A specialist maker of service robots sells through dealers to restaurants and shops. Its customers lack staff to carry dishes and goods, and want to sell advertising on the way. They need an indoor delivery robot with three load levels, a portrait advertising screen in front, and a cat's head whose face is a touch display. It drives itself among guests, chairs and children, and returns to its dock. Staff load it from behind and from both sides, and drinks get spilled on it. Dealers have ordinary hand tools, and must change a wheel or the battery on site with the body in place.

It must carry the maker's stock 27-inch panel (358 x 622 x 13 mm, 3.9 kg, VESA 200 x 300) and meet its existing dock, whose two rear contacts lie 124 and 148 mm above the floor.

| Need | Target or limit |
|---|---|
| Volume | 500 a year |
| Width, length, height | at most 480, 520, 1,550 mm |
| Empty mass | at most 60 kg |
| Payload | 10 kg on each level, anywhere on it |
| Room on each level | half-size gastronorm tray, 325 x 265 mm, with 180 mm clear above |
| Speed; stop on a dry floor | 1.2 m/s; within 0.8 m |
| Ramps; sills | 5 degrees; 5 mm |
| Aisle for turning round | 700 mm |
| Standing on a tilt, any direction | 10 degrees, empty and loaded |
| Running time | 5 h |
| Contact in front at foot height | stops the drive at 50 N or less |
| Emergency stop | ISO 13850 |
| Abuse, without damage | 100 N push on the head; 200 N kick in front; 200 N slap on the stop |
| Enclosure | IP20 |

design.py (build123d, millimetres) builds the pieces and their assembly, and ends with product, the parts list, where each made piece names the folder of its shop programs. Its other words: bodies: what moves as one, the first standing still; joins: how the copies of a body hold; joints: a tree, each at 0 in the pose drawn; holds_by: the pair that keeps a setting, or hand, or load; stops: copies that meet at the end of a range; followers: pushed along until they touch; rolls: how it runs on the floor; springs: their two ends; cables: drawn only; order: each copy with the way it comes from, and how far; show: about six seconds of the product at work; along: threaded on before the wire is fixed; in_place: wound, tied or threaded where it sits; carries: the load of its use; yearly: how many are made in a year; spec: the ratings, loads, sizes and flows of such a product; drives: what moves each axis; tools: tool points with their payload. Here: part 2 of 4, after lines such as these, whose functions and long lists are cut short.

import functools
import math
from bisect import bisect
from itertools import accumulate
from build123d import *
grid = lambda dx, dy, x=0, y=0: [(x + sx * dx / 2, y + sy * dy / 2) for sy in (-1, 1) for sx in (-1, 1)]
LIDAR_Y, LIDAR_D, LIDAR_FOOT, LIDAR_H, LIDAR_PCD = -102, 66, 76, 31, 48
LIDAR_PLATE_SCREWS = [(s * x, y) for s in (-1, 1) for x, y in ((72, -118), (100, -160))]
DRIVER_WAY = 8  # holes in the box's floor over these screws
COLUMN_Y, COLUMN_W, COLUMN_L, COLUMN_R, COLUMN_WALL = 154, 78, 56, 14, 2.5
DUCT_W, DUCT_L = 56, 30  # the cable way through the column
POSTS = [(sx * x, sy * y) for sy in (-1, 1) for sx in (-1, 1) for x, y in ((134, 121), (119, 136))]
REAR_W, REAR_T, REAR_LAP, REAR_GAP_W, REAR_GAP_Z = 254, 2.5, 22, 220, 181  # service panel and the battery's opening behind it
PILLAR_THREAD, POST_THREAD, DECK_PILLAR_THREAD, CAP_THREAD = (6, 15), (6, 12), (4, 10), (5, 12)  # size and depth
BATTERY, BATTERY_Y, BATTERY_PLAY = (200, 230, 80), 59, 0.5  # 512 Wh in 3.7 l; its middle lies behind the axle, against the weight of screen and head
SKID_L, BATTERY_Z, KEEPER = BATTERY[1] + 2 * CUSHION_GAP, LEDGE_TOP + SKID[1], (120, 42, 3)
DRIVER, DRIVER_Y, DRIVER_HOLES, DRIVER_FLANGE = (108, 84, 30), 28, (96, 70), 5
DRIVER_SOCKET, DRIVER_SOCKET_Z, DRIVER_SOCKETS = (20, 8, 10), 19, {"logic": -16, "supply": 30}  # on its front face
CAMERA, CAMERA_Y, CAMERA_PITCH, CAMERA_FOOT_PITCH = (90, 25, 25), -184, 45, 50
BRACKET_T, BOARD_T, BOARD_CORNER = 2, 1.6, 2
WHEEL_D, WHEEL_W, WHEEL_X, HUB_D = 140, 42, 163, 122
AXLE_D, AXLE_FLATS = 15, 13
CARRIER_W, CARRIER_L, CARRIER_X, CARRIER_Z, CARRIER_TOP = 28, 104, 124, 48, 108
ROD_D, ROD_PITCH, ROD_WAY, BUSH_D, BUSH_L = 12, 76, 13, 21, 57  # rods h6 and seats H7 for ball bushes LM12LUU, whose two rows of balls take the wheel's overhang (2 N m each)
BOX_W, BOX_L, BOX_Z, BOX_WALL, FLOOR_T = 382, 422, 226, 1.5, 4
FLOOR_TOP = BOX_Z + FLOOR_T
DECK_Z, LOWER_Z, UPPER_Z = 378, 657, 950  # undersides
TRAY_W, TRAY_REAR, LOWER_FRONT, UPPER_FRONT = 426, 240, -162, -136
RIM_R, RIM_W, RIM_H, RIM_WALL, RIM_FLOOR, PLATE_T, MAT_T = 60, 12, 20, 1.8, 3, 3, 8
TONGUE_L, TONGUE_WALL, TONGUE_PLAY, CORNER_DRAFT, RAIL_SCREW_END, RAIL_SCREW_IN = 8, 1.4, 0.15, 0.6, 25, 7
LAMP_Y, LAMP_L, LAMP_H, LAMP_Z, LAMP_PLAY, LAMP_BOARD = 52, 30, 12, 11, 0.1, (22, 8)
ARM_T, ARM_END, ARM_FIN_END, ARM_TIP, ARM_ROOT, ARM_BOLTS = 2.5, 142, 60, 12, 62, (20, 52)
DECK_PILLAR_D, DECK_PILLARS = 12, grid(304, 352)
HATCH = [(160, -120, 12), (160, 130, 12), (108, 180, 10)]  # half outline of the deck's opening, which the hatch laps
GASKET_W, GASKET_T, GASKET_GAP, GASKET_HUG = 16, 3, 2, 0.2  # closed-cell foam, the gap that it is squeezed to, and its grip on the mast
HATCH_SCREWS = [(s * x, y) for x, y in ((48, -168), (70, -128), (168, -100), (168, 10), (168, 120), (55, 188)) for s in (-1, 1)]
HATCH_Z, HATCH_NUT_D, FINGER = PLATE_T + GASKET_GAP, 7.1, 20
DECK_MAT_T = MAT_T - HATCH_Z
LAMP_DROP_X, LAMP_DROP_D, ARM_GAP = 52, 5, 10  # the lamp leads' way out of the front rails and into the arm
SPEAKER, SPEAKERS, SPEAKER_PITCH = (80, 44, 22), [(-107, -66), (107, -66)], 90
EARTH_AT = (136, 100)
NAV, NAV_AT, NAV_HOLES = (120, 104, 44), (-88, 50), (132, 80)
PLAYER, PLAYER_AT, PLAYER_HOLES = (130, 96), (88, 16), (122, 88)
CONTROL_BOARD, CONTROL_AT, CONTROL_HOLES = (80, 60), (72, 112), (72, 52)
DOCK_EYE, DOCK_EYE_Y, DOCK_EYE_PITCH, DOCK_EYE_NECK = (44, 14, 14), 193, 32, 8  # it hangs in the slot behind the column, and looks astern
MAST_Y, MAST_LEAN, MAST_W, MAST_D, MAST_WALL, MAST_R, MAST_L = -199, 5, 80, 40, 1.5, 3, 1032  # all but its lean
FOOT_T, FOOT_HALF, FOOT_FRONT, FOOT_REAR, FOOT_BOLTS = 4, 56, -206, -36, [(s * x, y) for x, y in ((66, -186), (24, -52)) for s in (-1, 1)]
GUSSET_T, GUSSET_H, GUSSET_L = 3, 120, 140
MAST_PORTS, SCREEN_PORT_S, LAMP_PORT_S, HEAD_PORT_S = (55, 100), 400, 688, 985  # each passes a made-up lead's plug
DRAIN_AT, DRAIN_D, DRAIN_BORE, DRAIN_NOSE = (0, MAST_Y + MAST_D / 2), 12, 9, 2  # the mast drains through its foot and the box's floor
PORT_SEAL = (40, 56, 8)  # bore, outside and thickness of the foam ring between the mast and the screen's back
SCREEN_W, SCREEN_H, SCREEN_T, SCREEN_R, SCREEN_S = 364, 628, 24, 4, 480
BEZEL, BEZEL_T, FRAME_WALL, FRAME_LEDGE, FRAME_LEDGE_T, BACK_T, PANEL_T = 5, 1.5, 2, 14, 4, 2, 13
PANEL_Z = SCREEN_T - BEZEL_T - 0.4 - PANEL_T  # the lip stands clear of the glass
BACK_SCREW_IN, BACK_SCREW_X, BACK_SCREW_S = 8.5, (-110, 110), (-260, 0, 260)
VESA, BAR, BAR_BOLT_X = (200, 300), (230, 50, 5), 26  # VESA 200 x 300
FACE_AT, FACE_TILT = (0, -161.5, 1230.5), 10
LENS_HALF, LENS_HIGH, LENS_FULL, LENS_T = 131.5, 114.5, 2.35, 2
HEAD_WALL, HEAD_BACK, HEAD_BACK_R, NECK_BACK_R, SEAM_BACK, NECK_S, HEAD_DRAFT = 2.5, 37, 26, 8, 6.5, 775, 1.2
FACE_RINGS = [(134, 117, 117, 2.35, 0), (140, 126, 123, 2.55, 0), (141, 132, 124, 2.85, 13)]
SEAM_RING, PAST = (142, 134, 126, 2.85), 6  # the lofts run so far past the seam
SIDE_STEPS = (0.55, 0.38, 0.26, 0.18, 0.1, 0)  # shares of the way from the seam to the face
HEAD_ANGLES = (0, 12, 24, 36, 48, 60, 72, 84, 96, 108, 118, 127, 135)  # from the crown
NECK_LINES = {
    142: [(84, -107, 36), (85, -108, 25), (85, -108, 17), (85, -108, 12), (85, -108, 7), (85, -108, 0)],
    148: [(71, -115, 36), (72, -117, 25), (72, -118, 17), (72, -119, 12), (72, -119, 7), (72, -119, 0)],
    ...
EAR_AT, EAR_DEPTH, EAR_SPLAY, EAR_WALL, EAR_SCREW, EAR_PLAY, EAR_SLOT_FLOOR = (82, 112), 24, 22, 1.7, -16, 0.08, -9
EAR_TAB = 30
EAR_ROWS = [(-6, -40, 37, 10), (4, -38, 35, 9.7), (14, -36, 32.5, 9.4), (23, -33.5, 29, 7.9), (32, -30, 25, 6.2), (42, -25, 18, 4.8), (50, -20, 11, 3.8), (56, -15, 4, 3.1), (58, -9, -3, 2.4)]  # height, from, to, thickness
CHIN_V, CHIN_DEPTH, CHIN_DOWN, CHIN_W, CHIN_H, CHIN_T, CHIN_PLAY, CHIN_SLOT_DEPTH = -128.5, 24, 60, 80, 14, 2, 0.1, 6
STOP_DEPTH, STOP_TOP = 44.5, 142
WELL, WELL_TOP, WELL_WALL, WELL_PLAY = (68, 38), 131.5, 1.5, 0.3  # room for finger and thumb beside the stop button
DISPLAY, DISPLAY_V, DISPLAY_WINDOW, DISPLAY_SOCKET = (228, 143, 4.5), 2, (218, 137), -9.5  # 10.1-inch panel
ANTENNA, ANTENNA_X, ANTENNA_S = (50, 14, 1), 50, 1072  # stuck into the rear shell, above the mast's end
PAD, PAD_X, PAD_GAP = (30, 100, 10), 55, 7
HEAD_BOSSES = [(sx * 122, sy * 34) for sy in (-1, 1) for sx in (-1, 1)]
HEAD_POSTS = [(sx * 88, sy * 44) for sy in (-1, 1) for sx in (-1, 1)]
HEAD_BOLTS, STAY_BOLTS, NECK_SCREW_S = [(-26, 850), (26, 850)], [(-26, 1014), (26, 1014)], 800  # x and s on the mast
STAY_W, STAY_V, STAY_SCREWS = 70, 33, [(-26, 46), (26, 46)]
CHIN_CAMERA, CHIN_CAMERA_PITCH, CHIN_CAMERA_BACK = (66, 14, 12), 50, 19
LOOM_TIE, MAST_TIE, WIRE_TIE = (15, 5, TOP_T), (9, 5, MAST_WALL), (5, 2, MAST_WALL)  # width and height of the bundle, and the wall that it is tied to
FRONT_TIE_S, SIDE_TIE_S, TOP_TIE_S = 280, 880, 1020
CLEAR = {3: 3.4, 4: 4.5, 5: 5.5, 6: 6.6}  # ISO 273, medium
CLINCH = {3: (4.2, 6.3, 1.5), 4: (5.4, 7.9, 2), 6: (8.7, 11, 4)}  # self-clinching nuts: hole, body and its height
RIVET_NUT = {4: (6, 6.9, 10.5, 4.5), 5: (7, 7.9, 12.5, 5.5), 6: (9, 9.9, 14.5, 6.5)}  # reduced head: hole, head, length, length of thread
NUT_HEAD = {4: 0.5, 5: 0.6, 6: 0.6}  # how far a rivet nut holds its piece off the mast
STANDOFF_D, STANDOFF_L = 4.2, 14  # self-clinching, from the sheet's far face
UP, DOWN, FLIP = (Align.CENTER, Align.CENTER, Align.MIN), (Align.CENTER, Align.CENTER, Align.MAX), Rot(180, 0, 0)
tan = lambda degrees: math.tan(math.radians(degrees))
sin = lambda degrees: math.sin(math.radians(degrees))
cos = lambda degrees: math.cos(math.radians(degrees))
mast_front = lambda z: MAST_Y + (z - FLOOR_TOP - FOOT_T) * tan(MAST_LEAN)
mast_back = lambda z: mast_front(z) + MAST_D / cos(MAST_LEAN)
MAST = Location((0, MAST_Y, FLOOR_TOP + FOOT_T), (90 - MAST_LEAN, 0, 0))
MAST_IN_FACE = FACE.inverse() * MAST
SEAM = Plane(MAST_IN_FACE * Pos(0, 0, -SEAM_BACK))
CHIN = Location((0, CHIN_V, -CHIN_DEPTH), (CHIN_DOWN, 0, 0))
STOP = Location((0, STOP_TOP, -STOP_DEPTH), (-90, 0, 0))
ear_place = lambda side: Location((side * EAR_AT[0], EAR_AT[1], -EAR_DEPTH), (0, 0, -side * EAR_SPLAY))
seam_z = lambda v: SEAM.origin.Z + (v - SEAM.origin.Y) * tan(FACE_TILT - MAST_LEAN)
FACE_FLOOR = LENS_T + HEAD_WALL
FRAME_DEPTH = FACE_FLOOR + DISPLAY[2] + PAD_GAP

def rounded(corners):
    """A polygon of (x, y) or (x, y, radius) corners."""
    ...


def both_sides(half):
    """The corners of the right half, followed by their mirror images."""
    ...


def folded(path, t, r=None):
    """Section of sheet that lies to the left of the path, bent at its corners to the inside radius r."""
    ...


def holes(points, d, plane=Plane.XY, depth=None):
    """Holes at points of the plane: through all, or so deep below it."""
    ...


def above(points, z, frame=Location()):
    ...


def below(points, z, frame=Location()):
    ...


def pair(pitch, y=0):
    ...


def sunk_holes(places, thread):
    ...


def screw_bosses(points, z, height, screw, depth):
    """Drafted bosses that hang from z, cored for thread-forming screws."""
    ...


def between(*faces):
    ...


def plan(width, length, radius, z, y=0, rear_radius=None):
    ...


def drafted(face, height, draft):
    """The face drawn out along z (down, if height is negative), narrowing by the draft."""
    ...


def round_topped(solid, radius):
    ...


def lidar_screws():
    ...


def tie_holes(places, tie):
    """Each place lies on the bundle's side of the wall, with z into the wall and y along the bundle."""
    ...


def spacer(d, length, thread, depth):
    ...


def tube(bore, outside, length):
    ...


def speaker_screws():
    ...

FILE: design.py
def box_standoffs():
    return grid(*PLAYER_HOLES, *PLAYER_AT) + grid(*CONTROL_HOLES, *CONTROL_AT)


def make_box_floor():
    inset = BOX_WALL + 0.1
    with BuildPart() as floor:
        with BuildSketch():
            RectangleRounded(BOX_W - 2 * inset, BOX_L - 2 * inset, RIM_R - inset)
            with Locations((0, COLUMN_Y)):
                RectangleRounded(DUCT_W + 4.6, DUCT_L + 4.6, 12.3, mode=Mode.SUBTRACT)
            with Locations(*SPEAKERS, NAV_AT, PLAYER_AT):  # sound goes out and air comes in through the slot
                with GridLocations(10, 0, 6, 1):
                    SlotOverall(32, 5, rotation=90, mode=Mode.SUBTRACT)
        extrude(amount=FLOOR_T)
        holes(POSTS, CLEAR[6])
        holes(DECK_PILLARS + FOOT_BOLTS, CLEAR[4])
        holes(LIDAR_PLATE_SCREWS, DRIVER_WAY)
        holes([DRAIN_AT], DRAIN_D)
        holes(pair(DOCK_EYE_PITCH, DOCK_EYE_Y), CLEAR[3])
        holes([(0, DOCK_EYE_Y)], DOCK_EYE_NECK + 0.4)
        holes(speaker_screws() + grid(*NAV_HOLES, *NAV_AT) + [EARTH_AT], 3)
        holes(box_standoffs(), STANDOFF_D)
    return floor.part


def make_box_wall():
    """One strip, rolled at four corners; its seam and its vents lie behind."""
    height = DECK_Z - BOX_Z
    with BuildPart() as wall:
        with BuildSketch():
            RectangleRounded(BOX_W, BOX_L, RIM_R)
            RectangleRounded(BOX_W - 2 * BOX_WALL, BOX_L - 2 * BOX_WALL, RIM_R - BOX_WALL, mode=Mode.SUBTRACT)
            with Locations((0, BOX_L / 2)):
                Rectangle(0.2, 10, mode=Mode.SUBTRACT)
        extrude(amount=height)
        with BuildSketch(Plane.XZ.offset(-BOX_L / 2)):
            with Locations((0, height - 34)):
                with GridLocations(110, 10, 2, 4):
                    SlotOverall(80, 4)
        extrude(amount=BOX_WALL, mode=Mode.SUBTRACT)
    return wall.part


@functools.cache
def make_deck_pillar():
    return spacer(DECK_PILLAR_D, DECK_Z - FLOOR_TOP, *DECK_PILLAR_THREAD)


# ---- Deck and trays: a plate in a rim of rails and corners. A level is (width, front, rear, height)
DECK = (BOX_W, -BOX_L / 2, BOX_L / 2, DECK_Z)
LOWER = (TRAY_W, LOWER_FRONT, TRAY_REAR, LOWER_Z)
UPPER = (TRAY_W, UPPER_FRONT, TRAY_REAR, UPPER_Z)
STUB_L = (TRAY_W - MAST_W) / 2 - 2 - RIM_R  # the mast parts a tray's front rail
end_length = lambda level: level[0] - 2 * RIM_R
side_length = lambda level: level[2] - level[1] - 2 * RIM_R


def rail_places(level):
    """Length and place of the side rails (-x, +x), the rear rail and the front rail or rails."""
    width, front, rear, z = level
    sides = [(side_length(level), Location((s * width / 2, (front + rear) / 2, z), (0, 0, s * 90))) for s in (-1, 1)]
    fronts = [(end_length(level), Pos(0, front, z))] if level == DECK else [(STUB_L, Pos(s * (width / 2 - RIM_R - STUB_L / 2), front, z)) for s in (-1, 1)]
    return sides + [(end_length(level), Location((0, rear, z), (0, 0, 180)))] + fronts


def corner_places(level):
    width, front, rear, z = level
    x = width / 2 - RIM_R
    return [Location((*p, z), (0, 0, a)) for p, a in (((-x, rear - RIM_R), 90), ((-x, front + RIM_R), 180), ((x, front + RIM_R), 270), ((x, rear - RIM_R), 0))]


def rail_holes(length):
    return [(s * (length / 2 - RAIL_SCREW_END), RAIL_SCREW_IN) for s in (-1, 1)]


def rail_screws(level):
    return [tuple((at * Pos(*p)).position)[:2] for length, at in rail_places(level) for p in rail_holes(length)]


def rail_section():
    """Outline and hollow, across the rail from its outer face: a lip hides the plate's edge."""
    w, floor = RIM_WALL, PLATE_T + RIM_FLOOR
    outline = [(0, 0), (w, 0), (w, PLATE_T), (RIM_W, PLATE_T), (RIM_W, RIM_H, 0.6), (0, RIM_H, 0.6)]
    return outline, [(w, floor), (RIM_W - w, floor), (RIM_W - w, RIM_H - w), (w, RIM_H - w)]


def rail(length):
    outline, hollow = map(rounded, rail_section())
    with BuildPart() as bar:
        with BuildSketch(Plane.YZ):
            add(outline)
            add(hollow, mode=Mode.SUBTRACT)
        extrude(amount=length / 2, both=True)
        holes(rail_holes(length), 3, Plane.XY.offset(PLATE_T + RIM_FLOOR), RIM_FLOOR)
    return bar.part


@functools.cache
def make_deck_end_rail():
    return rail(end_length(DECK))


@functools.cache
def make_deck_side_rail():
    return rail(side_length(DECK))


@functools.cache
def make_tray_rear_rail():
    return rail(end_length(LOWER))


@functools.cache
def make_tray_front_rail():
    """A lamp's lead can leave by a hole near either end, so that it serves both sides."""
    plain = rail(STUB_L)
    with BuildPart() as bar:
        add(plain)
        holes(pair(2 * (TRAY_W / 2 - RIM_R - STUB_L / 2 - LAMP_DROP_X), RAIL_SCREW_IN), LAMP_DROP_D, Plane.XY.offset(PLATE_T + RIM_FLOOR), RIM_FLOOR)
    return bar.part


@functools.cache
def make_tray_side_rail():
    return rail(side_length(LOWER))


@functools.cache
def make_lamp_rail():
    plain = rail(side_length(UPPER))
    with BuildPart() as bar:
        add(plain)
        with BuildSketch(Plane.XZ):
            with Locations((0, LAMP_Z)):
                SlotOverall(LAMP_L + 2 * LAMP_PLAY, LAMP_H + 2 * LAMP_PLAY)
        extrude(amount=-RIM_WALL - 0.5, mode=Mode.SUBTRACT)
    return bar.part


def lamp_outline(inset, z):
    with BuildSketch(Plane.XY.offset(z), mode=Mode.PRIVATE) as outline:
        SlotOverall(LAMP_L - 2 * inset, LAMP_H - 2 * inset)
    return outline.sketch.face()


def lamp_room():
    return round_topped(drafted(lamp_outline(1.4, -RIM_WALL), RIM_WALL - 0.5, 1), 0.5)


@functools.cache
def make_lamp_lens():
    """z = 0 lies on the rail's outer face."""
    cap, room = drafted(lamp_outline(0, -RIM_WALL), RIM_WALL + 1, 1), lamp_room()
    with BuildPart() as lens:
        add(cap)
        fillet(lens.edges().group_by(Axis.Z)[-1], 0.8)
        add(room, mode=Mode.SUBTRACT)
    return lens.part


def drafted_box(x0, x1, y0, y1, z0, z1):
    return drafted(Pos(0, 0, z0) * rounded([(x0, y0), (x1, y0), (x1, y1), (x0, y1)]), z1 - z0, CORNER_DRAFT)


def quarter_ring(inset, height):
    inner, outer, lean = RIM_R - RIM_W + inset, RIM_R - inset, height * tan(CORNER_DRAFT)
    ring = Solid.revolve(Plane.XZ * rounded([(inner, 0), (outer, 0), (outer - lean, height), (inner + lean, height)]), 90, Axis.Z)
    return ring & drafted_box(inset, 2 * RIM_R, inset, 2 * RIM_R, 0, height + 1)


def at_both_ends(inset, y0, y1, z0, z1):
    box = drafted_box(RIM_R - RIM_W + inset, RIM_R - inset, y0, y1, z0, z1)
    return [box, box.mirror(Plane((0, 0, 0), z_dir=(1, -1, 0)))]


def tongue_shadows():
    return at_both_ends(RIM_WALL - 0.1, -TONGUE_L - 1, 0.1, 0, PLATE_T + RIM_FLOOR + TONGUE_PLAY)


def corner_rooms():
    """The channel, the way for a lamp's lead through each tongue, and the rebate for the plate."""
    wall = RIM_WALL + TONGUE_PLAY + TONGUE_WALL
    rebate = Solid.make_cone(RIM_R - RIM_WALL + 0.1, RIM_R - RIM_WALL + 0.05, PLATE_T)
    return [quarter_ring(RIM_WALL, RIM_H - RIM_WALL), *at_both_ends(wall, -TONGUE_L - 1, RIM_WALL + 1, 0, RIM_H - wall), rebate]


@functools.cache
def make_rim_corner():
    """About its arc's centre: a channel that opens downward, with a hollow tongue for each rail."""
    play = RIM_WALL + TONGUE_PLAY
    with BuildPart() as corner:
        add([quarter_ring(0, RIM_H), *at_both_ends(play, -TONGUE_L, 1, PLATE_T + RIM_FLOOR + TONGUE_PLAY, RIM_H - play)])
        add(corner_rooms(), mode=Mode.SUBTRACT)
    return corner.part


def level_outline(level, inset, high, tray_gap=0.5):
    """The level so far in from its edge, with room for the mast up to that height."""
    width, front, rear, z = level
    gap = 1.5 if level == DECK else tray_gap  # the deck's gap allows for the welded foot
    half, back = MAST_W / 2 + gap, mast_back(z + high) + gap
    with BuildSketch(mode=Mode.PRIVATE) as outline:
        with Locations((0, (front + rear) / 2)):
            RectangleRounded(width - 2 * inset, rear - front - 2 * inset, RIM_R - inset)
        start = mast_front(z) - gap if level == DECK and high == PLATE_T else front - 10
        add(rounded([(x, y, 3) for x, y in both_sides([(half, start), (half, back)])]), mode=Mode.SUBTRACT)
    return outline.sketch.face()


def arm_screws(level):
    first = mast_back(level[3]) + ARM_GAP + 12
    return [(s * 22, first + k * (ARM_END - 16 - first) / 2) for k in range(3) for s in (-1, 1)]


def level_plate(level, screws):
    outline = level_outline(level, RIM_WALL + 0.2, PLATE_T)
    with BuildPart() as plate:
        extrude(outline, PLATE_T, dir=(0, 0, 1))
        sunk_holes(below(rail_screws(level), 0), 3)
        sunk_holes(above(screws, PLATE_T), 4)
    return plate.part


def make_deck_plate():
    whole = level_plate(DECK, DECK_PILLARS)
    with BuildPart() as plate:
        add(whole)
        with BuildSketch():
            add(rounded(both_sides(HATCH)))
        extrude(amount=PLATE_T, mode=Mode.SUBTRACT)
        holes(HATCH_SCREWS, HATCH_NUT_D)
    return plate.part


def make_hatch_gasket():
    """A ring round the deck's opening, and a collar that hugs the mast."""
    z, half = DECK_Z + PLATE_T + GASKET_GAP / 2, MAST_W / 2 - GASKET_HUG
    opening = rounded(both_sides(HATCH))
    with BuildPart() as gasket:
        with BuildSketch():
            add(opening)
            offset(amount=GASKET_W)
            add(rounded(both_sides([(MAST_W / 2 + GASKET_W, RIM_W + 1 - BOX_L / 2, 8), (MAST_W / 2 + GASKET_W, HATCH[0][1])])))
            add(opening, mode=Mode.SUBTRACT)
            add(rounded(both_sides([(half, mast_front(z) + GASKET_HUG, MAST_R), (half, mast_back(z) - GASKET_HUG, MAST_R)])), mode=Mode.SUBTRACT)
        extrude(amount=GASKET_T)
        holes(HATCH_SCREWS, HATCH_NUT_D + 0.4)
    return gasket.part


def make_deck_hatch():
    """It fills the rim, and is the floor of the deck's basin. Its two finger holes lie outside the gasket."""
    outline = level_outline(DECK, RIM_W + 0.5, RIM_H + HATCH_Z)
    with BuildPart() as hatch:
        extrude(outline, PLATE_T, dir=(0, 0, 1))
        holes(DECK_PILLARS[2:], FINGER)
        sunk_holes(above(HATCH_SCREWS, PLATE_T), 4)
    return hatch.part


def make_lower_tray_plate():
    return level_plate(LOWER, arm_screws(LOWER))


def make_upper_tray_plate():
    whole = level_plate(UPPER, arm_screws(UPPER))
    with BuildPart() as plate:
        add(whole)
        holes(pair(2 * LAMP_DROP_X, UPPER_FRONT + RAIL_SCREW_IN), LAMP_DROP_D)
    return plate.part


def level_mat(level, thick=MAT_T):
    outline = level_outline(level, RIM_W + 0.5, PLATE_T + MAT_T, -GASKET_HUG)  # a tray's mat hugs the mast
    with BuildPart() as mat:
        extrude(outline, thick, dir=(0, 0, 1))
    return mat.part


def make_deck_mat():
    whole = level_mat(DECK, DECK_MAT_T)
    with BuildPart() as mat:
        add(whole)
        with BuildSketch():  # a notch for a finger
            with Locations((0, BOX_L / 2 - RIM_W)):
                RectangleRounded(1.5 * FINGER, 2 * FINGER, FINGER / 2)
        extrude(amount=DECK_MAT_T, mode=Mode.SUBTRACT)
    return mat.part


def make_lower_tray_mat():
    return level_mat(LOWER)


def make_upper_tray_mat():
    return level_mat(UPPER)


def arm_bolts(level):
    """y and z of the bolts in the mast's sides."""
    return [((mast_front(z) + mast_back(z)) / 2, z) for z in (level[3] - drop for drop in ARM_BOLTS)]


def tray_arm(level):
    """A channel whose web bears the tray; its tapering fins run on to clasp the mast."""
    z, half = level[3], MAST_W / 2 + NUT_HEAD[6]
    root, front, bend = mast_back(z) + ARM_GAP, mast_front(z - ARM_ROOT), 2 * ARM_T
    knee = root + 78
    with BuildPart() as arm:
        with BuildSketch(Plane.XZ):
            add(folded([(-half, -ARM_ROOT), (-half, -ARM_T), (half, -ARM_T), (half, -ARM_ROOT)], ARM_T))
        extrude(amount=250, both=True)
        with BuildSketch(Plane.YZ):
            add(rounded([(root, 0), (root, -bend - 5, 2), (front + 7, -bend - 5, 4), (front + 3, -ARM_ROOT, 6), (root, -ARM_ROOT, 10),
                         (knee, -ARM_TIP - (ARM_FIN_END - knee) * tan(5), 30), (ARM_FIN_END, -ARM_TIP, 2), (ARM_FIN_END, 0)]))
        extrude(amount=MAST_W, both=True, mode=Mode.INTERSECT)
        with BuildSketch():  # the web's flat tail
            add(rounded(both_sides([(half - bend, ARM_FIN_END), (half - bend, ARM_END, 8)])))
        extrude(amount=-ARM_T)
        holes(arm_screws(level), CLINCH[4][0])
        holes([(y, height - z) for y, height in arm_bolts(level)], CLEAR[6], Plane.YZ)
    return arm.part


def make_lower_tray_arm():
    return tray_arm(LOWER)


def make_upper_tray_arm():
    return tray_arm(UPPER)


# ---- Mast

def in_mast(y, z):
    """s and depth of a point beside the mast."""
    p = (MAST.inverse() * Pos(0, y, z)).position
    return p.Y, p.Z


def bar_heights():
    return [SCREEN_S + s * VESA[1] / 2 for s in (-1, 1)]


def front_nuts():
    """x and s of the rivet nuts for the screen's bars, the head frame and its stay."""
    return [p for s in bar_heights() for p in pair(2 * BAR_BOLT_X, s)] + HEAD_BOLTS + STAY_BOLTS


def front_ports():
    return [(0, SCREEN_PORT_S), (0, HEAD_PORT_S)]


def back_ports():
    return [(0, s) for s in MAST_PORTS]


def mast_tie(side, s):
    """On the inside of the mast's front wall (0), or of a side wall."""
    return Location((side * (MAST_W / 2 - MAST_WALL), s, -MAST_D / 2), (0, side * 90, 0)) if side else Pos(0, s, -MAST_WALL)


def mast_ties():
    return [mast_tie(0, FRONT_TIE_S), mast_tie(-1, SIDE_TIE_S), mast_tie(1, SIDE_TIE_S)]


def wire_ties():
    """They take the pull off the stop button's tabs and the antennas."""
    return [mast_tie(side, TOP_TIE_S) for side in (-1, 1)]


def make_mast():
    back = Plane.XY.offset(MAST_WALL - MAST_D)
    with BuildPart() as mast:
        with BuildSketch(Plane.XZ):
            with Locations((0, -MAST_D / 2)):
                RectangleRounded(MAST_W, MAST_D, MAST_R)
                RectangleRounded(MAST_W - 2 * MAST_WALL, MAST_D - 2 * MAST_WALL, MAST_R - MAST_WALL, mode=Mode.SUBTRACT)
        extrude(amount=-MAST_L)
        split(bisect_by=Plane((0, 0, 0), z_dir=(0, cos(MAST_LEAN), sin(MAST_LEAN))))
        holes(front_nuts(), RIVET_NUT[5][0], Plane.XY, MAST_WALL)
        holes(front_ports(), GROMMET[0], Plane.XY, MAST_WALL)
        holes([*back_ports(), (0, LAMP_PORT_S)], GROMMET[0], back, MAST_WALL)
        tie_holes(mast_ties(), MAST_TIE)
        tie_holes(wire_ties(), WIRE_TIE)
        holes([(0, NECK_SCREW_S)], RIVET_NUT[4][0], back, MAST_WALL)
        holes([in_mast(*p) for p in arm_bolts(LOWER) + arm_bolts(UPPER)], RIVET_NUT[6][0], Plane.YZ)
    return mast.part


def make_mast_foot():
    (x, y), (_, far) = POSTS[2:4]
    with BuildPart() as foot:
        with BuildSketch():
            add(rounded(both_sides([(FOOT_HALF, FOOT_FRONT, 8), (x + 13, far - 9, 12), (x + 13, y + 13, 12), (FOOT_HALF, y + 26, 16), (FOOT_HALF, FOOT_REAR, 10)])))
        extrude(amount=FOOT_T)
        holes(POSTS[:4], CLEAR[6])
        holes(FOOT_BOLTS, 4)
        holes(LIDAR_PLATE_SCREWS, DRIVER_WAY)
        holes([DRAIN_AT], DRAIN_D)
    return foot.part


@functools.cache
def make_gusset():
    lean = GUSSET_H * tan(MAST_LEAN)
    with BuildPart() as gusset:
        with BuildSketch():
            add(rounded([(10, 0), (GUSSET_L, 0), (GUSSET_L, 12, 5), (MAST_D + lean, GUSSET_H, 8), (10 + lean, GUSSET_H, 4)]))
        extrude(amount=GUSSET_T)
    return gusset.part


# ---- Screen: x across, y up from its middle, z forward from its back

@functools.cache
def make_screen_bar():
    with BuildPart() as bar:
        with BuildSketch():
            RectangleRounded(*BAR[:2], 8)
        extrude(amount=BAR[2])
        holes([(s * VESA[0] / 2, 0) for s in (-1, 1)], CLEAR[4])
        sunk_holes(above(pair(2 * BAR_BOLT_X), BAR[2]), 5)
    return bar.part


def frame_section():
    """Across a rail of the screen's frame, from its outer face and from the back: a ledge for the back plate, a lip for the glass."""
    ledge, lip = BACK_T + FRAME_LEDGE_T, SCREEN_T - BEZEL_T
    return [(0, 0), (FRAME_WALL, 0), (FRAME_WALL, BACK_T), (FRAME_LEDGE, BACK_T), (FRAME_LEDGE, ledge), (FRAME_WALL, ledge),
            (FRAME_WALL, lip), (BEZEL, lip), (BEZEL, SCREEN_T), (0, SCREEN_T, 1.2)]


def frame_rail(length, screws):
    with BuildPart() as bar:
        with BuildSketch(Plane.YZ):
            add(rounded(frame_section()))
        extrude(amount=length / 2, both=True)
        for s in (-1, 1):  # mitres
            split(bisect_by=Plane((s * length / 2, 0, 0), z_dir=(-s, -1, 0)))
        with BuildSketch():  # its halves of the frame's round corners
            RectangleRounded(length, length, SCREEN_R, align=(Align.CENTER, Align.MIN))
        extrude(amount=SCREEN_T, mode=Mode.INTERSECT)
        holes([(x, BACK_SCREW_IN) for x in screws], 3)
    return bar.part


@functools.cache
def make_screen_side_rail():
    return frame_rail(SCREEN_H, BACK_SCREW_S)


@functools.cache
def make_screen_end_rail():
    return frame_rail(SCREEN_W, BACK_SCREW_X)


def back_screws():
    return [(s * (SCREEN_W / 2 - BACK_SCREW_IN), v) for s in (-1, 1) for v in BACK_SCREW_S] + [(x, s * (SCREEN_H / 2 - BACK_SCREW_IN)) for s in (-1, 1) for x in BACK_SCREW_X]


def make_port_seal():
    return tube(*PORT_SEAL)


def make_screen_back():
    """It faces the trays, so it has no vents; its 0.22 m2 of black aluminium shed the panel's 20 W at 10 K."""
    inset = FRAME_WALL + 0.2
    with BuildPart() as back:
        with BuildSketch():
            RectangleRounded(SCREEN_W - 2 * inset, SCREEN_H - 2 * inset, 2)
        extrude(amount=BACK_T)
        holes(back_screws(), CLEAR[3])
        holes(grid(*VESA), CLEAR[4])  # VESA 200 x 300
        holes([(0, SCREEN_PORT_S - SCREEN_S)], GROMMET[0])
    return back.part


# ---- Head. Its shells are lofted through rings of points; each ring runs from the crown down the right side to the middle

def oval(angle, half, above, below, full):
    """The point of a superellipse at that angle from the crown."""
    high, n = (above, full) if angle <= 90 else (below, LENS_FULL)
    reach = (abs(sin(angle) / half) ** n + abs(cos(angle) / high) ** n) ** (-1 / n)
    return reach * sin(angle), reach * cos(angle)


def blend(points, t):
    """The point at t (0 to 1) of the cubic B-spline that these points steer; it starts and ends on the first and the last."""
    points = [points[0] * 2 - points[1], *points, points[-1] * 2 - points[-2]]
    k = min(int(t * (len(points) - 3)), len(points) - 4)
    u = t * (len(points) - 3) - k
    weights = ((1 - u) ** 3, 3 * u**3 - 6 * u**2 + 4, -3 * u**3 + 3 * u**2 + 3 * u + 1, u**3)
    return sum((p * (w / 6) for p, w in zip(points[k:k + 4], weights)), Vector())


def whole_ring(half):
    """Both sides, with the polygon's corners cut."""
    points = half + [Vector(-p.X, p.Y, p.Z) for p in half[-2:0:-1]]
    return [p for a, b in zip(points, points[1:] + points[:1]) for p in (a * 0.75 + b * 0.25, a * 0.25 + b * 0.75)]


def even_rings(lines, count):
    """Rings across the lines at even steps: a loft through uneven sections bulges."""
    fine = [[blend(line, k / 60) for line in lines] for k in range(61)]
    run = [0, *accumulate(sum((q - p).length for p, q in zip(a, b)) for a, b in zip(fine, fine[1:]))]
    spots = [(min(bisect(run, s := run[-1] * k / (count - 1)), 60) - 1, s) for k in range(count)]
    return [[blend(line, (i + (s - run[i]) / (run[i + 1] - run[i])) / 60) for line in lines] for i, s in spots]


def with_draft(x, v, height):
    """The point that stands so high over the seam, or below it, drawn in by the draft."""
    lean = abs(height) * tan(HEAD_DRAFT)
    return Vector(x - lean * max(-1, min(1, x / 40)), v - lean * max(-1, min(1, v / 100)), seam_z(v) + height)

@functools.cache
def front_rings():
    rings = [[Vector(*oval(a, *ring[:4]), -ring[4]) for a in (*HEAD_ANGLES, *NECK_LINES)] for ring in FACE_RINGS]
    sides = [oval(a, *SEAM_RING) for a in HEAD_ANGLES]
    for k, share in enumerate(SIDE_STEPS):
        rings.append([with_draft(x, v, -share * seam_z(v)) for x, v in sides] + [with_draft(*line[k]) for line in NECK_LINES.values()])
    rings.append([p + Vector(0, 0, -PAST) for p in rings[-1]])
    return even_rings([list(line) for line in zip(*map(whole_ring, rings))], 40)


@functools.cache
def rear_rings():
    seam, lines = front_rings()[-1], []
    for before, p, after in zip(seam[-1:] + seam, seam, seam[1:] + seam[:1]):
        inward = Vector(after.Y - before.Y, before.X - after.X).normalized()
        radius = NECK_BACK_R + (HEAD_BACK_R - NECK_BACK_R) * (1 + math.tanh((p.Y - CHIN_V) / 25)) / 2
        side = HEAD_BACK - radius
        arc = [(radius * (1 - cos(a)), side + radius * sin(a)) for a in (90, 68, 45, 22, 0)]
        steps = [(1.3 * radius, HEAD_BACK), *arc, (0, side / 2), (0, 0), (0, -PAST)]
        spots = [(p + inward * (step + max(depth, 0) * tan(HEAD_DRAFT)), depth) for step, depth in steps]
        lines.append([Vector(q.X, q.Y, seam_z(q.Y) - depth) for q, depth in spots])
    return even_rings(lines, 20)


def inner_rings(rings, way):
    """The rings one wall further in; the first and the last stay flat. way: 1 for the front shell, -1 for the rear."""
    inner = [[p + (Vector(0, 0, -1) if way > 0 else SEAM.z_dir) * HEAD_WALL for p in rings[0]]]
    for before, ring, after in zip(rings, rings[1:], rings[2:] + rings[-1:]):
        along = [b - a for a, b in zip(ring[-1:] + ring, ring[1:] + ring[:1])]
        inner.append([p + u.cross(b - a).normalized() * (-way * HEAD_WALL) for p, u, a, b in zip(ring, along, before, after)])
    off = [Vector(0, 0, seam_z(p.Y) - way * PAST - p.Z) for p in inner[-1]]
    return [[p + d * (k / (len(inner) - 1)) ** 4 for p, d in zip(ring, off)] for k, ring in enumerate(inner)]


def lofted(rings):
    return Solid.make_loft([Wire([Edge.make_spline(ring, periodic=True, parameters=list(range(len(ring) + 1)))]) for ring in rings])


@functools.cache
def head_body(way):
    """The front (1) or rear (-1) half of head and neck."""
    return lofted(front_rings() if way > 0 else rear_rings()).split(SEAM, Keep.TOP if way > 0 else Keep.BOTTOM)


@functools.cache
def head_room(way):
    room = lofted(inner_rings(front_rings() if way > 0 else rear_rings(), way))
    return room.split(Plane.XY.offset(-FACE_FLOOR), Keep.BOTTOM) if way > 0 else room


def neck_end():
    return Plane(MAST_IN_FACE * Location((0, NECK_S, 0), (-90, 0, 0)))


def lens_outline(grow=0):
    points = [oval(a % 360 if a <= 180 else a - 360, LENS_HALF + grow, LENS_HIGH + grow, LENS_HIGH + grow, LENS_FULL) for a in range(0, 360, 10)]
    return Face(Wire([Edge.make_spline([Vector(p) for p in points[::-1]], periodic=True)]))


def ear_section(height, start, end, thick):
    with BuildSketch(Plane.XZ.offset(-height), mode=Mode.PRIVATE) as section:
        with Locations(((start + end) / 2, 0)):
            SlotOverall(end - start, thick)
    return section.sketch.face()


def ear_slot(side):
    height, start, end, thick = EAR_ROWS[0]
    slot = Solid.extrude(ear_section(EAR_SLOT_FLOOR, start - EAR_PLAY, end + EAR_PLAY, thick + 2 * EAR_PLAY), (0, 40, 0))
    return ear_place(side) * (slot if side > 0 else slot.mirror(Plane.YZ))


def ear_screws():
    return [ear_place(s) * Pos(0, EAR_SCREW, EAR_ROWS[0][3] / 2) for s in (-1, 1)]


def chin_outline(grow=0):
    with BuildSketch(mode=Mode.PRIVATE) as outline:
        SlotOverall(CHIN_W + 2 * grow, CHIN_H + 2 * grow)
    return outline.face()


def chin_slot():
    return CHIN * Solid.extrude(Pos(0, 0, -CHIN_SLOT_DEPTH) * chin_outline(CHIN_PLAY), (0, 0, 2 * CHIN_SLOT_DEPTH))


def well_outline(grow, v):
    """Square to the stop button's axis, at that height of the face."""
    with BuildSketch(Plane.XY.offset(v - STOP_TOP), mode=Mode.PRIVATE) as outline:
        SlotOverall(WELL[0] + 2 * grow, WELL[1] + 2 * grow)
    return outline.sketch.face()


def stop_hole():
    return STOP * between(well_outline(WELL_PLAY - 0.1, WELL_TOP - 10), well_outline(WELL_PLAY + 0.1, WELL_TOP + 10))


def keyed_hole(t):
    """For the stop button's neck and its key, through a wall that lies under z = 0."""
    with BuildPart(mode=Mode.PRIVATE) as hole:
        with BuildSketch():
            Circle(STOP_D / 2 + 0.1)
            Rectangle(STOP_D / 2 + STOP_KEY[0] + 0.3, STOP_KEY[1] + 0.4, align=(Align.MIN, Align.CENTER))
        extrude(amount=-t)
    return hole.part


def well_body(inset):
    floor = STOP_TOP - STOP_RISE - WELL_WALL + inset
    body = between(well_outline(-inset - (WELL_TOP - floor) * tan(2), floor), well_outline(-inset, WELL_TOP))
    return body.fillet(3 - inset, body.edges().group_by(Axis.Z)[0])


def well_rooms():
    return [well_body(WELL_WALL), Pos(0, 0, -STOP_RISE) * keyed_hole(WELL_WALL)]


def make_stop_well():
    """A yellow dish under the button's collar: finger and thumb reach down to its fluted flank when it is latched."""
    outside, rooms = well_body(0), well_rooms()
    with BuildPart() as well:
        add(outside)
        add(rooms, mode=Mode.SUBTRACT)
    return well.part


def face_recess():
    """The lens's seat and the display's window."""
    window = drafted(plan(*DISPLAY_WINDOW, 5, 0, DISPLAY_V), -FACE_FLOOR, 1)
    return Solid.extrude(Pos(0, 0, -LENS_T) * lens_outline(0.2), (0, 0, LENS_T + 1)) + window


def front_bosses():
    w, h, t = DISPLAY
    with BuildPart() as bosses:
        screw_bosses(HEAD_BOSSES, -FACE_FLOOR, FRAME_DEPTH - FACE_FLOOR, 3.5, FRAME_DEPTH - FACE_FLOOR)
        height = -ear_screws()[0].position.Z - FACE_FLOOR
        screw_bosses([(p.position.X, p.position.Y) for p in ear_screws()], -FACE_FLOOR, height, 2.9, height - 1)
        with Locations((0, DISPLAY_V, 0.5 - FACE_FLOOR)):  # ribs that locate the display
            with GridLocations(w + 2, 0, 2, 1):
                Box(1.5, 30, 3.4, align=DOWN)
            with GridLocations(0, h + 2, 1, 2):
                Box(80, 1.5, 3.4, align=DOWN)
    return bosses.part


def make_head_front(milled=True):
    """Without milled, it is the moulding before the slots for the ears and the chin's window."""
    outside, room, bosses = head_body(1), head_room(1), front_bosses()
    cuts = [face_recess(), stop_hole()] + [ear_slot(-1), ear_slot(1), chin_slot()] * milled
    with BuildPart() as shell:
        add(outside)
        add(room, mode=Mode.SUBTRACT)
        split(bisect_by=neck_end())
        add(bosses)
        add(cuts, mode=Mode.SUBTRACT)
    return shell.part


def rear_posts():
    """Tubes that reach from the back to the head frame, and the screw wells in them."""
    seat, posts, wells = -FRAME_DEPTH - BRACKET_T, [], []
    for x, v in HEAD_POSTS:
        length = seat - seam_z(v) + HEAD_BACK
        down = Plane((x, v, seat), z_dir=(0, 0, -1))
        posts.append(Solid.make_cone(6.2, 6.2 + length * tan(1.05), length - 1.2, down))
        wells.append(Solid.make_cone(4.4, 4.4 + length * tan(1.05), length, down.offset(HEAD_WALL)) + Solid.make_cylinder(CLEAR[4] / 2, HEAD_WALL, down))
    return posts, wells


def neck_screw():
    """On the neck's back, pointing into the mast."""
    return MAST_IN_FACE * Location((0, NECK_SCREW_S, -SEAM_BACK - HEAD_BACK * cos(FACE_TILT - MAST_LEAN)), (180, 0, 0))


def neck_pad():
    gap = SEAM_BACK + HEAD_BACK * cos(FACE_TILT - MAST_LEAN) - MAST_D - NUT_HEAD[4]
    return neck_screw() * Pos(0, 0, -gap) * Solid.make_cone(6, 7, gap - 1.5)


def neck_hole():
    return Solid.make_cylinder(2.6, 8, Plane(neck_screw().position - Vector(0, 0, 2)))


def make_head_rear():
    outside, room, (posts, wells) = head_body(-1), head_room(-1), rear_posts()
    pad, cuts = neck_pad(), [neck_hole(), stop_hole()]
    with BuildPart() as shell:
        add(outside)
        add(room, mode=Mode.SUBTRACT)
        split(bisect_by=neck_end())
        add([*posts, pad])
        add(wells + cuts, mode=Mode.SUBTRACT)
    return shell.part


def make_face_lens():
    outline = lens_outline()
    with BuildPart() as lens:
        extrude(outline, LENS_T, dir=(0, 0, -1))
    return lens.part


def ear_rows():
    rings = even_rings([[Vector(row[k], row[0], row[3]) for row in EAR_ROWS] for k in (1, 2)], 16)
    return [(a.Y, a.X, b.X, a.Z) for a, b in rings]


def ear_room():
    rows = [(h, a + EAR_WALL, b - EAR_WALL, t - 2 * EAR_WALL) for h, a, b, t in ear_rows() if t > 2 * EAR_WALL + 1.2]
    return Solid.make_loft([ear_section(*row).outer_wire() for row in rows])


def make_left_ear(drilled=True):
    """The ear on +x: a hollow cap that grows along y, with a tab under its front wall."""
    base, face = EAR_ROWS[0][0], EAR_ROWS[0][3] / 2
    sections, room = [ear_section(*row) for row in ear_rows()], ear_room()
    tab = Plane((0, base, face - EAR_WALL / 2), (1, 0, 0), (0, -1, 0)) * drafted(plan(EAR_TAB, EAR_WALL, 0, 0), base - EAR_SCREW + 6, 0.55)
    with BuildPart() as ear:
        loft(sections)
        add(room, mode=Mode.SUBTRACT)
        add(tab)
        if drilled:
            holes([(0, EAR_SCREW)], 3.2)
    return ear.part


def make_right_ear(drilled=True):
    left = make_left_ear(drilled)
    with BuildPart() as ear:
        add(left.mirror(Plane.YZ))
    return ear.part


def make_chin_window():
    outline = chin_outline()
    with BuildPart() as window:
        extrude(outline, -CHIN_T)
    return window.part


def make_head_frame():
    t, web = BRACKET_T, Plane(CHIN).offset(-CHIN_CAMERA_BACK)
    tab, plate = Plane(MAST_IN_FACE).offset(NUT_HEAD[5] + t), Plane.XY.offset(-FRAME_DEPTH)
    slope = Axis(web.origin, web.y_dir)
    knee, heel, toe = plate.intersect(slope), tab.intersect(slope), tab.from_local_coords((0, HEAD_BOLTS[0][1] - 9, 0))
    top = STOP_TOP - STOP_RISE - WELL_WALL
    neck = STOP * Pos(0, 0, top - STOP_TOP) * keyed_hole(t)
    with BuildPart() as frame:
        with BuildSketch(Plane.YZ):
            add(folded([(top, -STOP_DEPTH - 15), (top, -FRAME_DEPTH), *[(p.Y, p.Z) for p in (knee, heel, toe)]], t))
        extrude(amount=LENS_HALF, both=True)
        with BuildSketch():
            add(rounded(both_sides([(34, -180), (34, -88, 6), (62, -62, 10), (128, -50, 6), (128, 50, 6), (62, 62, 10), (33, 92, 6), (33, top + 5)])))
        extrude(amount=-100, mode=Mode.INTERSECT)
        with BuildSketch(plate):  # for the display's plug and the stay's bolts
            with Locations((0, DISPLAY_V)):
                RectangleRounded(STAY_W, 60, 8)
        extrude(amount=-t, mode=Mode.SUBTRACT)
        holes(HEAD_BOSSES, 3.8, plate, t)
        holes(HEAD_POSTS, CLINCH[4][0], plate, t)
        holes(STAY_SCREWS, CLEAR[4], plate, t)
        holes([(s * CHIN_CAMERA_PITCH / 2, 0) for s in (-1, 1)], CLEAR[3], web, t)
        holes([(0, 0)], 12, web, t)
        holes(HEAD_BOLTS, CLEAR[5], tab, t)
        add(neck, mode=Mode.SUBTRACT)
    return frame.part


def make_head_stay():
    """From the middle of the head frame back to the mast's top."""
    t, seat = BRACKET_T, -FRAME_DEPTH - BRACKET_T
    tab = Plane(MAST_IN_FACE).offset(NUT_HEAD[5] + t)
    heel, toe = tab.intersect(Axis((0, STAY_V, 0), (0, 0, 1))), tab.from_local_coords((0, STAY_BOLTS[0][1] - 9, 0))
    with BuildPart() as stay:
        with BuildSketch(Plane.YZ):
            add(folded([(STAY_SCREWS[0][1] + 9, seat), (STAY_V, seat), (heel.Y, heel.Z), (toe.Y, toe.Z)], t))
        extrude(amount=STAY_W / 2, both=True)
        holes(STAY_SCREWS, CLINCH[4][0], Plane.XY.offset(seat), t)
        holes(STAY_BOLTS, CLEAR[5], tab, t)
    return stay.part


@functools.cache
def make_display_pad():
    with BuildPart() as pad:
        with BuildSketch():
            RectangleRounded(*PAD[:2], 3)
        extrude(amount=PAD[2])
    return pad.part


# ---- Bought units

HUB_BEARINGS = {"inner": (20, 37, 9, -19), "outer": (15, 28, 7, 10)}  # 6904 and 6902: bore, outside, width, from z
STATOR_D, STATOR_W, STATOR_SLOTS, MAGNET_T = 101, 18, 27, 4


def turned(profile):
    with BuildPart() as part:
        with BuildSketch(Plane.XZ):
            add(rounded(profile))
        revolve(axis=Axis.Z)
    return part.part


@functools.cache
def make_hub_stator():
    """z runs outward from the tyre's middle. The lead leaves through the hollow axle."""
    end, shoulder = CARRIER_X - CARRIER_W / 2 - 1 - WHEEL_X, CARRIER_X + CARRIER_W / 2 - WHEEL_X
    r, w = STATOR_D / 2, STATOR_W / 2
    blank = turned([(3.5, end), (AXLE_D / 2 - 0.5, end), (AXLE_D / 2, end + 0.5), (AXLE_D / 2, shoulder), (10, shoulder), (10, -10), (12, -10), (12, -2), (32, -2), (32, -w), (r, -w),
                    (r, w), (32, w), (32, 2), (9.5, 2), (9.5, 10), (7.5, 10), (7.5, 17), (0, 17), (0, -6), (3.5, -6)])
    with BuildPart() as stator:
        add(blank)
        with PolarLocations(r - 5, STATOR_SLOTS):
            Box(14, 3, STATOR_W, mode=Mode.SUBTRACT)
        with Locations(*[(s * (AXLE_FLATS / 2 + 2), 0, shoulder) for s in (-1, 1)]):
            Box(4, AXLE_D, shoulder - end, align=DOWN, mode=Mode.SUBTRACT)
    return stator.part


@functools.cache
def make_hub_rotor():
    r, room, w = HUB_D / 2, STATOR_D / 2 + 0.5 + MAGNET_T, WHEEL_W / 2
    shell = turned([(10.5, -w), (r, -w, 1), (r, w, 2), (0, w), (0, 18), (12, 18), (12, 17), (14, 17), (14, 10), (18, 10), (18, 16), (room, 16),
                    (room, -16), (22, -16), (22, -10), (18.5, -10), (18.5, -19), (16, -19), (16, -19.5), (10.5, -19.5)])
    with BuildPart() as rotor:
        add(shell)
        with Locations((0, 0, -w)):  # the inner cover's screws lie sunk
            with PolarLocations(r - 5, 6):
                Cylinder(2.5, 1.5, align=UP, mode=Mode.SUBTRACT)
    return rotor.part


@functools.cache
def make_hub_magnets():
    r, w = STATOR_D / 2 + 0.5, STATOR_W / 2 + 1
    return turned([(r, -w), (r + MAGNET_T, -w), (r + MAGNET_T, w), (r, w)])


@functools.cache
def make_hub_bearing(which):
    bore, outside, width, z = HUB_BEARINGS[which]
    return turned([(r, h, 0.3) for r, h in ((bore / 2 + 0.02, z + 0.03), (outside / 2, z + 0.03), (outside / 2, z + width - 0.03), (bore / 2 + 0.02, z + width - 0.03))])


@functools.cache
def make_tyre():
    w = WHEEL_W / 2
    return turned([(HUB_D / 2, -w), (WHEEL_D / 2, -w, 5), (WHEEL_D / 2, w, 5), (HUB_D / 2, w)])


CASTOR_D, CASTOR_W, CASTOR_H, CASTOR_TRAIL = 50, 20, 70, 23
CASTOR_PLATE, CASTOR_HOLES, CASTOR_T, CASTOR_HUB, CASTOR_AXLE, CASTOR_RACE, CASTOR_RACE_H = 60, 48, 2, 25, 6, 40, 8
CASTOR_WHEEL_AT = Location((-CASTOR_TRAIL, 0, CASTOR_D / 2 - CASTOR_H), (90, 0, 0))


@functools.cache
def make_castor_plate():
    floor = 2 * CASTOR_T + CASTOR_RACE_H
    with BuildPart() as plate:
        with BuildSketch():
            RectangleRounded(CASTOR_PLATE, CASTOR_PLATE, 5)
        extrude(amount=-CASTOR_T)
        holes(grid(CASTOR_HOLES, CASTOR_HOLES), 6.2)
        with Locations((0, 0, -CASTOR_T)):  # upper ball race and king pin
            Cone(0.46 * CASTOR_RACE, 0.36 * CASTOR_RACE, 0.45 * CASTOR_RACE_H, align=DOWN)
            Cylinder(CASTOR_AXLE / 2 + 1, floor + 0.2 - CASTOR_T, align=DOWN)
        with Locations((0, 0, -floor - 0.2)):
            Cone(3.6, 5.8, 1.8, align=DOWN)
    return plate.part


@functools.cache
def make_castor_fork():
    top, (x, _, z) = -CASTOR_T - CASTOR_RACE_H, CASTOR_WHEEL_AT.position
    with BuildPart() as fork:
        with BuildSketch(Plane.YZ):  # a crown and two legs
            with Locations((0, top - CASTOR_H)):
                RectangleRounded(CASTOR_HUB + 2 * CASTOR_T, 2 * CASTOR_H, 2.5 * CASTOR_T)
                RectangleRounded(CASTOR_HUB, 2 * CASTOR_H - 2 * CASTOR_T, 1.5 * CASTOR_T, mode=Mode.SUBTRACT)
        extrude(amount=CASTOR_D, both=True)
        with BuildSketch(Plane.XZ):
            add(rounded([(x - 8, z - 8, 7), (x + 5, z - 8, 7), (CASTOR_RACE / 2, top - CASTOR_RACE_H), (CASTOR_RACE / 2, top), (-CASTOR_RACE / 2, top)]))
        extrude(amount=CASTOR_D, both=True, mode=Mode.INTERSECT)
        with Locations((0, 0, top)):  # lower ball race
            Cone(CASTOR_RACE / 2, 0.46 * CASTOR_RACE, CASTOR_RACE_H / 2, align=UP)
            Cylinder(CASTOR_AXLE / 2 + 1.1, 3 * CASTOR_RACE_H, mode=Mode.SUBTRACT)
        with Locations(CASTOR_WHEEL_AT):
            Cylinder(CASTOR_AXLE / 2, CASTOR_HUB + 2 * CASTOR_T)
        for side in (-1, 1):  # bolt head and nut
            with BuildSketch(Plane((x, side * (CASTOR_HUB / 2 + CASTOR_T), z), (1, 0, 0), (0, side, 0))):
                RegularPolygon(5, 6, major_radius=False)
            extrude(amount=4)
    return fork.part


@functools.cache
def make_castor_wheel():
    r, w, hub, bore = CASTOR_D / 2, CASTOR_W / 2, CASTOR_HUB / 2 - 0.2, CASTOR_AXLE / 2 + 0.1
    half = [(bore, hub), (7.4, hub), (7.4, 4), (16.5, 4), (16.5, w - 0.6), (19, w - 0.6), (19, w), (r, w, 5.5)]
    with BuildPart() as wheel:
        add(CASTOR_WHEEL_AT * turned(half + [(p[0], -p[1], *p[2:]) for p in reversed(half)]))
    return wheel.part


BUSH_PLAY, BUSH_SEAL, BUSH_SPAN, BUSH_GROOVE = 0.03, (17.4, 0.6), 46, (20, 1.3)  # its end seals lie sunk; two ring grooves
OUTLET, OUTLET_X, OUTLET_Z, DATA_X = (24, 12, 12), -56, 48, 9  # the battery's plug, and its data lead beside the two poles


@functools.cache
def make_ball_bush():
    bore, r, (seal, sunk), (root, groove), first = (ROD_D + BUSH_PLAY) / 2, (BUSH_D - BUSH_PLAY) / 2, BUSH_SEAL, BUSH_GROOVE, (BUSH_L - BUSH_SPAN) / 2
    half = [(bore, sunk), (seal / 2, sunk), (seal / 2, 0), (r - 0.4, 0), (r, 0.4), (r, first), (root / 2, first), (root / 2, first + groove), (r, first + groove)]
    return turned(half + [(x, BUSH_L - z) for x, z in reversed(half)])


def battery_outlet(dx):
    return (OUTLET_X + dx, BATTERY_Y + (BATTERY[1] + OUTLET[1]) / 2, BATTERY_Z + OUTLET_Z + OUTLET[2] / 2)


def make_battery():
    with BuildPart() as battery:
        Box(*BATTERY, align=UP)
        fillet(battery.edges(), 4)
        with Locations((OUTLET_X, (BATTERY[1] + OUTLET[1]) / 2, OUTLET_Z)):  # socket with its angled plug
            Box(*OUTLET)
        with BuildSketch(Plane.XY.offset(OUTLET_Z)):  # handle
            with Locations((0, BATTERY[1] / 2)):
                RectangleRounded(84, 40, 8)
                RectangleRounded(76, 32, 4, mode=Mode.SUBTRACT)
        extrude(amount=6, both=True)
    return battery.part


def make_motor_driver():
    w, l, h = DRIVER
    with BuildPart() as driver:
        Box(w, l, DRIVER_FLANGE, align=UP)
        Box(w - 28, l, h, align=UP)
        holes(grid(*DRIVER_HOLES), 3)
        with Locations((0, 20, h)):  # cooling ribs
            with GridLocations(8, 0, 9, 1):
                Box(4, 32, 4, align=DOWN, mode=Mode.SUBTRACT)
        with Locations(*[(x, -(l + DRIVER_SOCKET[1]) / 2, DRIVER_SOCKET_Z) for x in DRIVER_SOCKETS.values()]):  # sockets for logic, stop and CAN, and for the supply
            Box(*DRIVER_SOCKET)
        with Locations((0, 0, DRIVER_SOCKET_Z)):  # motor sockets
            Box(w - 16, 36, 12)
    return driver.part


def make_lidar():
    r, foot = LIDAR_D / 2, LIDAR_FOOT / 2
    body = turned([(0, 0), (foot, 0), (foot, 3), (r + 1, 6), (r - 2, 6), (r - 2, 8), (r, 8), (r, LIDAR_H, 3), (0, LIDAR_H)])
    with BuildPart() as lidar:
        add(body)
        holes([(x, y - LIDAR_Y) for x, y in lidar_screws()], 3, Plane.XY.offset(6), 6)
        with Locations((0, 0, 2.5)):  # its case's screws, in notches of the foot
            with PolarLocations(r + 2, 4, 45):
                Cylinder(3.5, 4, align=UP, mode=Mode.SUBTRACT)
                Cylinder(2, 2, align=UP)
    return lidar.part


def camera(size, pitch):
    """A bar with two lenses and a projector, looking along z from its back at z = 0."""
    w, h, d = size
    with BuildPart() as bar:
        with BuildSketch():
            SlotOverall(w, h)
        extrude(amount=d)
        holes([(x * w / 4, 0) for x in (-1, 0, 1)], 7, Plane.XY.offset(d), 0.8)
        holes([(s * pitch / 2, 0) for s in (-1, 1)], 3, Plane.XY.offset(6), 6)
    return bar.part


def make_depth_camera():
    return camera(CAMERA, CAMERA_PITCH)


def make_chin_camera():
    return camera(CHIN_CAMERA, CHIN_CAMERA_PITCH)


def make_dock_receiver():
    """It hangs from z = 0 and looks along y; its neck lines the hole for its lead."""
    w, l, h = DOCK_EYE
    with BuildPart() as receiver:
        with BuildSketch():
            RectangleRounded(w, l, 3)
        extrude(amount=-h)
        Cylinder(DOCK_EYE_NECK / 2, FLOOR_T + 1, align=UP)
        holes(pair(DOCK_EYE_PITCH), 3, Plane.XY, 6)
        holes(pair(h, -h / 2), 6, Plane.XZ.offset(1 - l / 2), 1)  # two eyes
    return receiver.part


@functools.cache
def make_antenna():
    with BuildPart() as antenna:
        with BuildSketch():
            RectangleRounded(*ANTENNA[:2], 1)
        extrude(amount=ANTENNA[2])
    return antenna.part


def make_navigation_computer():
    w, l, h = NAV
    with BuildPart() as computer:
        Box(w + 22, l, 2, align=UP)
        Box(w - 2, l, h, align=UP)
        holes(grid(*NAV_HOLES), CLEAR[3])
        with Locations((0, 0, h)):  # fins
            with GridLocations(8, 0, 14, 1):
                Box(5, l, 10, align=DOWN, mode=Mode.SUBTRACT)
        with Locations((0, 0, 22)):  # sockets, before and behind
            with GridLocations(18, 0, 6, 1):
                Box(13, l + 4, 9)
    return computer.part


def make_player_board():
    w, l = PLAYER
    with BuildPart() as player:
        Box(w, l, BOARD_T, align=UP)
        holes(grid(*PLAYER_HOLES), 3.2)
        with Locations((0, 0, BOARD_T)):
            Box(40, 40, 14, align=UP)  # heat sink
            with GridLocations(22, l - 14, 5, 2):  # sockets
                Box(16, 10, 9, align=UP)
        with Locations((0, 0, BOARD_T + 4)):
            with GridLocations(6, 0, 6, 1):
                Box(3.5, 40, 10, align=UP, mode=Mode.SUBTRACT)
    return player.part


@functools.cache
def make_speaker():
    """It speaks downward."""
    w, l, h = SPEAKER
    with BuildPart() as speaker:
        with BuildSketch():
            SlotOverall(SPEAKER_PITCH + 12, 12)
        extrude(amount=3)
        with BuildSketch():
            RectangleRounded(w, l, 5)
        extrude(amount=h)
        holes(pair(SPEAKER_PITCH), CLEAR[3])
        with BuildSketch():  # the cone's well
            SlotOverall(w - 14, l - 10)
        extrude(amount=6, taper=45, mode=Mode.SUBTRACT)
    return speaker.part


SCREEN_PLUG = (20, 11, 25)


def make_screen_panel():
    with BuildPart() as panel:
        with Locations((0, 0, PANEL_Z)):
            Box(SCREEN_W - 2 * FRAME_WALL - 2, SCREEN_H - 2 * FRAME_WALL - 2, PANEL_T, align=UP)
            with Locations((0, SCREEN_PORT_S - SCREEN_S)):  # timing and backlight board, with its lead's plug, which reaches into the mast
                Box(150, 70, 4, align=DOWN)
                with Locations((0, 0, -4)):
                    Box(*SCREEN_PLUG, align=DOWN)
            with Locations(*grid(*VESA)):
                Cylinder(7, PANEL_Z - BACK_T, align=DOWN)
        holes(grid(*VESA), 4, Plane.XY.offset(BACK_T + 9), 9)
    return panel.part


def make_face_display():
    with BuildPart() as display:
        with BuildSketch():
            RectangleRounded(*DISPLAY[:2], 3)
        extrude(amount=-DISPLAY[2])
        with BuildSketch():  # the touch sensor and its optical bond fill the window up to the lens
            RectangleRounded(DISPLAY_WINDOW[0] - 1, DISPLAY_WINDOW[1] - 1, 5)
        extrude(amount=FACE_FLOOR - LENS_T)
        with Locations((0, 0, -DISPLAY[2])):  # its board
            Box(40, 46, 4, align=DOWN)
            with Locations((0, DISPLAY_SOCKET)):
                Box(18, 8, 11, align=DOWN)
    return display.part


STOP_D, STOP_COLLAR, STOP_HEAD, STOP_HEAD_H, STOP_RISE, STOP_TRAVEL, STOP_THREAD, STOP_DEEP = 16, 20, 30, 14, 27, 4, 9.5, 28
STOP_TABS, STOP_TAB_L, STOP_KEY, STOP_GRIP = (8.8, 13.3), 6, (1, 1.6), WELL_WALL + BRACKET_T


def make_stop_body():
    r, stem = STOP_COLLAR / 2, 0.41 * STOP_D + 0.15
    blank = turned([(0, -STOP_THREAD), (STOP_D / 2, -STOP_THREAD), (STOP_D / 2, 0), (r, 0), (r, 5, 1.2), (stem, 5), (stem, 0), (0, 0)])
    with BuildPart() as body:
        add(blank)
        with Locations((STOP_D / 2, 0, 0)):  # the key takes the twist of its release
            Box(2 * STOP_KEY[0], STOP_KEY[1], STOP_GRIP - 0.3, align=DOWN)
    return body.part


def make_stop_head():
    r, stem, under = STOP_HEAD / 2, 0.41 * STOP_D, STOP_RISE - STOP_HEAD_H
    blank = turned([(0, STOP_TRAVEL), (stem, STOP_TRAVEL), (stem, under), (r, under, 1.5), (r, STOP_RISE, 7), (0, STOP_RISE)])
    with BuildPart() as head:
        add(blank)
        with PolarLocations(r + 1.2, 12):  # flutes
            Cylinder(2, STOP_RISE, align=UP, mode=Mode.SUBTRACT)
    return head.part


def make_stop_nut():
    with BuildPart() as nut:
        with BuildSketch(Plane.XY.offset(-STOP_GRIP)):
            Circle(STOP_COLLAR / 2)
            with PolarLocations(STOP_COLLAR / 2, 12):
                Circle(1, mode=Mode.SUBTRACT)
            Circle(STOP_D / 2, mode=Mode.SUBTRACT)
        extrude(amount=-4)
    return nut.part


def make_stop_contacts():
    with BuildPart() as contacts:
        with BuildSketch(Plane.XY.offset(-STOP_THREAD)):
            RectangleRounded(STOP_COLLAR, STOP_COLLAR, 2)
        extrude(amount=-6)
        with Locations((0, 0, -STOP_DEEP)):
            with GridLocations(STOP_TABS[0], 0, 2, 1):
                Box(8.5, 17.8, STOP_DEEP - STOP_THREAD - 6, align=UP)
            with GridLocations(*STOP_TABS, 2, 2):  # solder tabs
                Box(2.8, 0.5, STOP_TAB_L, align=DOWN)
    return contacts.part


ROCKER_HOLE, ROCKER_BEZEL, ROCKER_LIP, ROCKER_DEPTH, ROCKER_BALL, ROCKER_TIP, ROCKER_TAB_L = 23, 26, 2.2, 17, 19.2, 10, 8
ROCKER_TAB, ROCKER_TAB_PITCH, RECEPTACLE, RECEPTACLE_GAP = (6.3, 0.8), 7, (9, 4.5, 21), 0.5  # push-on tabs to DIN 46244, and their insulated receptacles


def make_switch_body():
    r = ROCKER_HOLE / 2 - 0.15
    wing = [(r - 1, -0.8), (r + 0.15, -0.8), (r + 0.15, -REAR_T), (r + 0.8, -REAR_T - 0.2), (r - 0.2, 1 - ROCKER_DEPTH), (r - 1, 1 - ROCKER_DEPTH)]
    with BuildPart() as body:
        Cylinder(ROCKER_BEZEL / 2, ROCKER_LIP, align=UP)
        fillet(body.edges().group_by(Axis.Z)[-1], ROCKER_LIP / 2)
        Cylinder(r, ROCKER_DEPTH, align=DOWN)
        with BuildSketch(Plane.XZ):  # sprung wings
            add([rounded([(s * x, z) for x, z in wing]) for s in (-1, 1)])
        extrude(amount=1, both=True)
        Sphere(ROCKER_BALL / 2 + 0.2, mode=Mode.SUBTRACT)
        with Locations(*[(0, s * ROCKER_TAB_PITCH / 2, -ROCKER_DEPTH) for s in (-1, 1)]):
            Box(*ROCKER_TAB, ROCKER_TAB_L, align=DOWN)
    return body.part
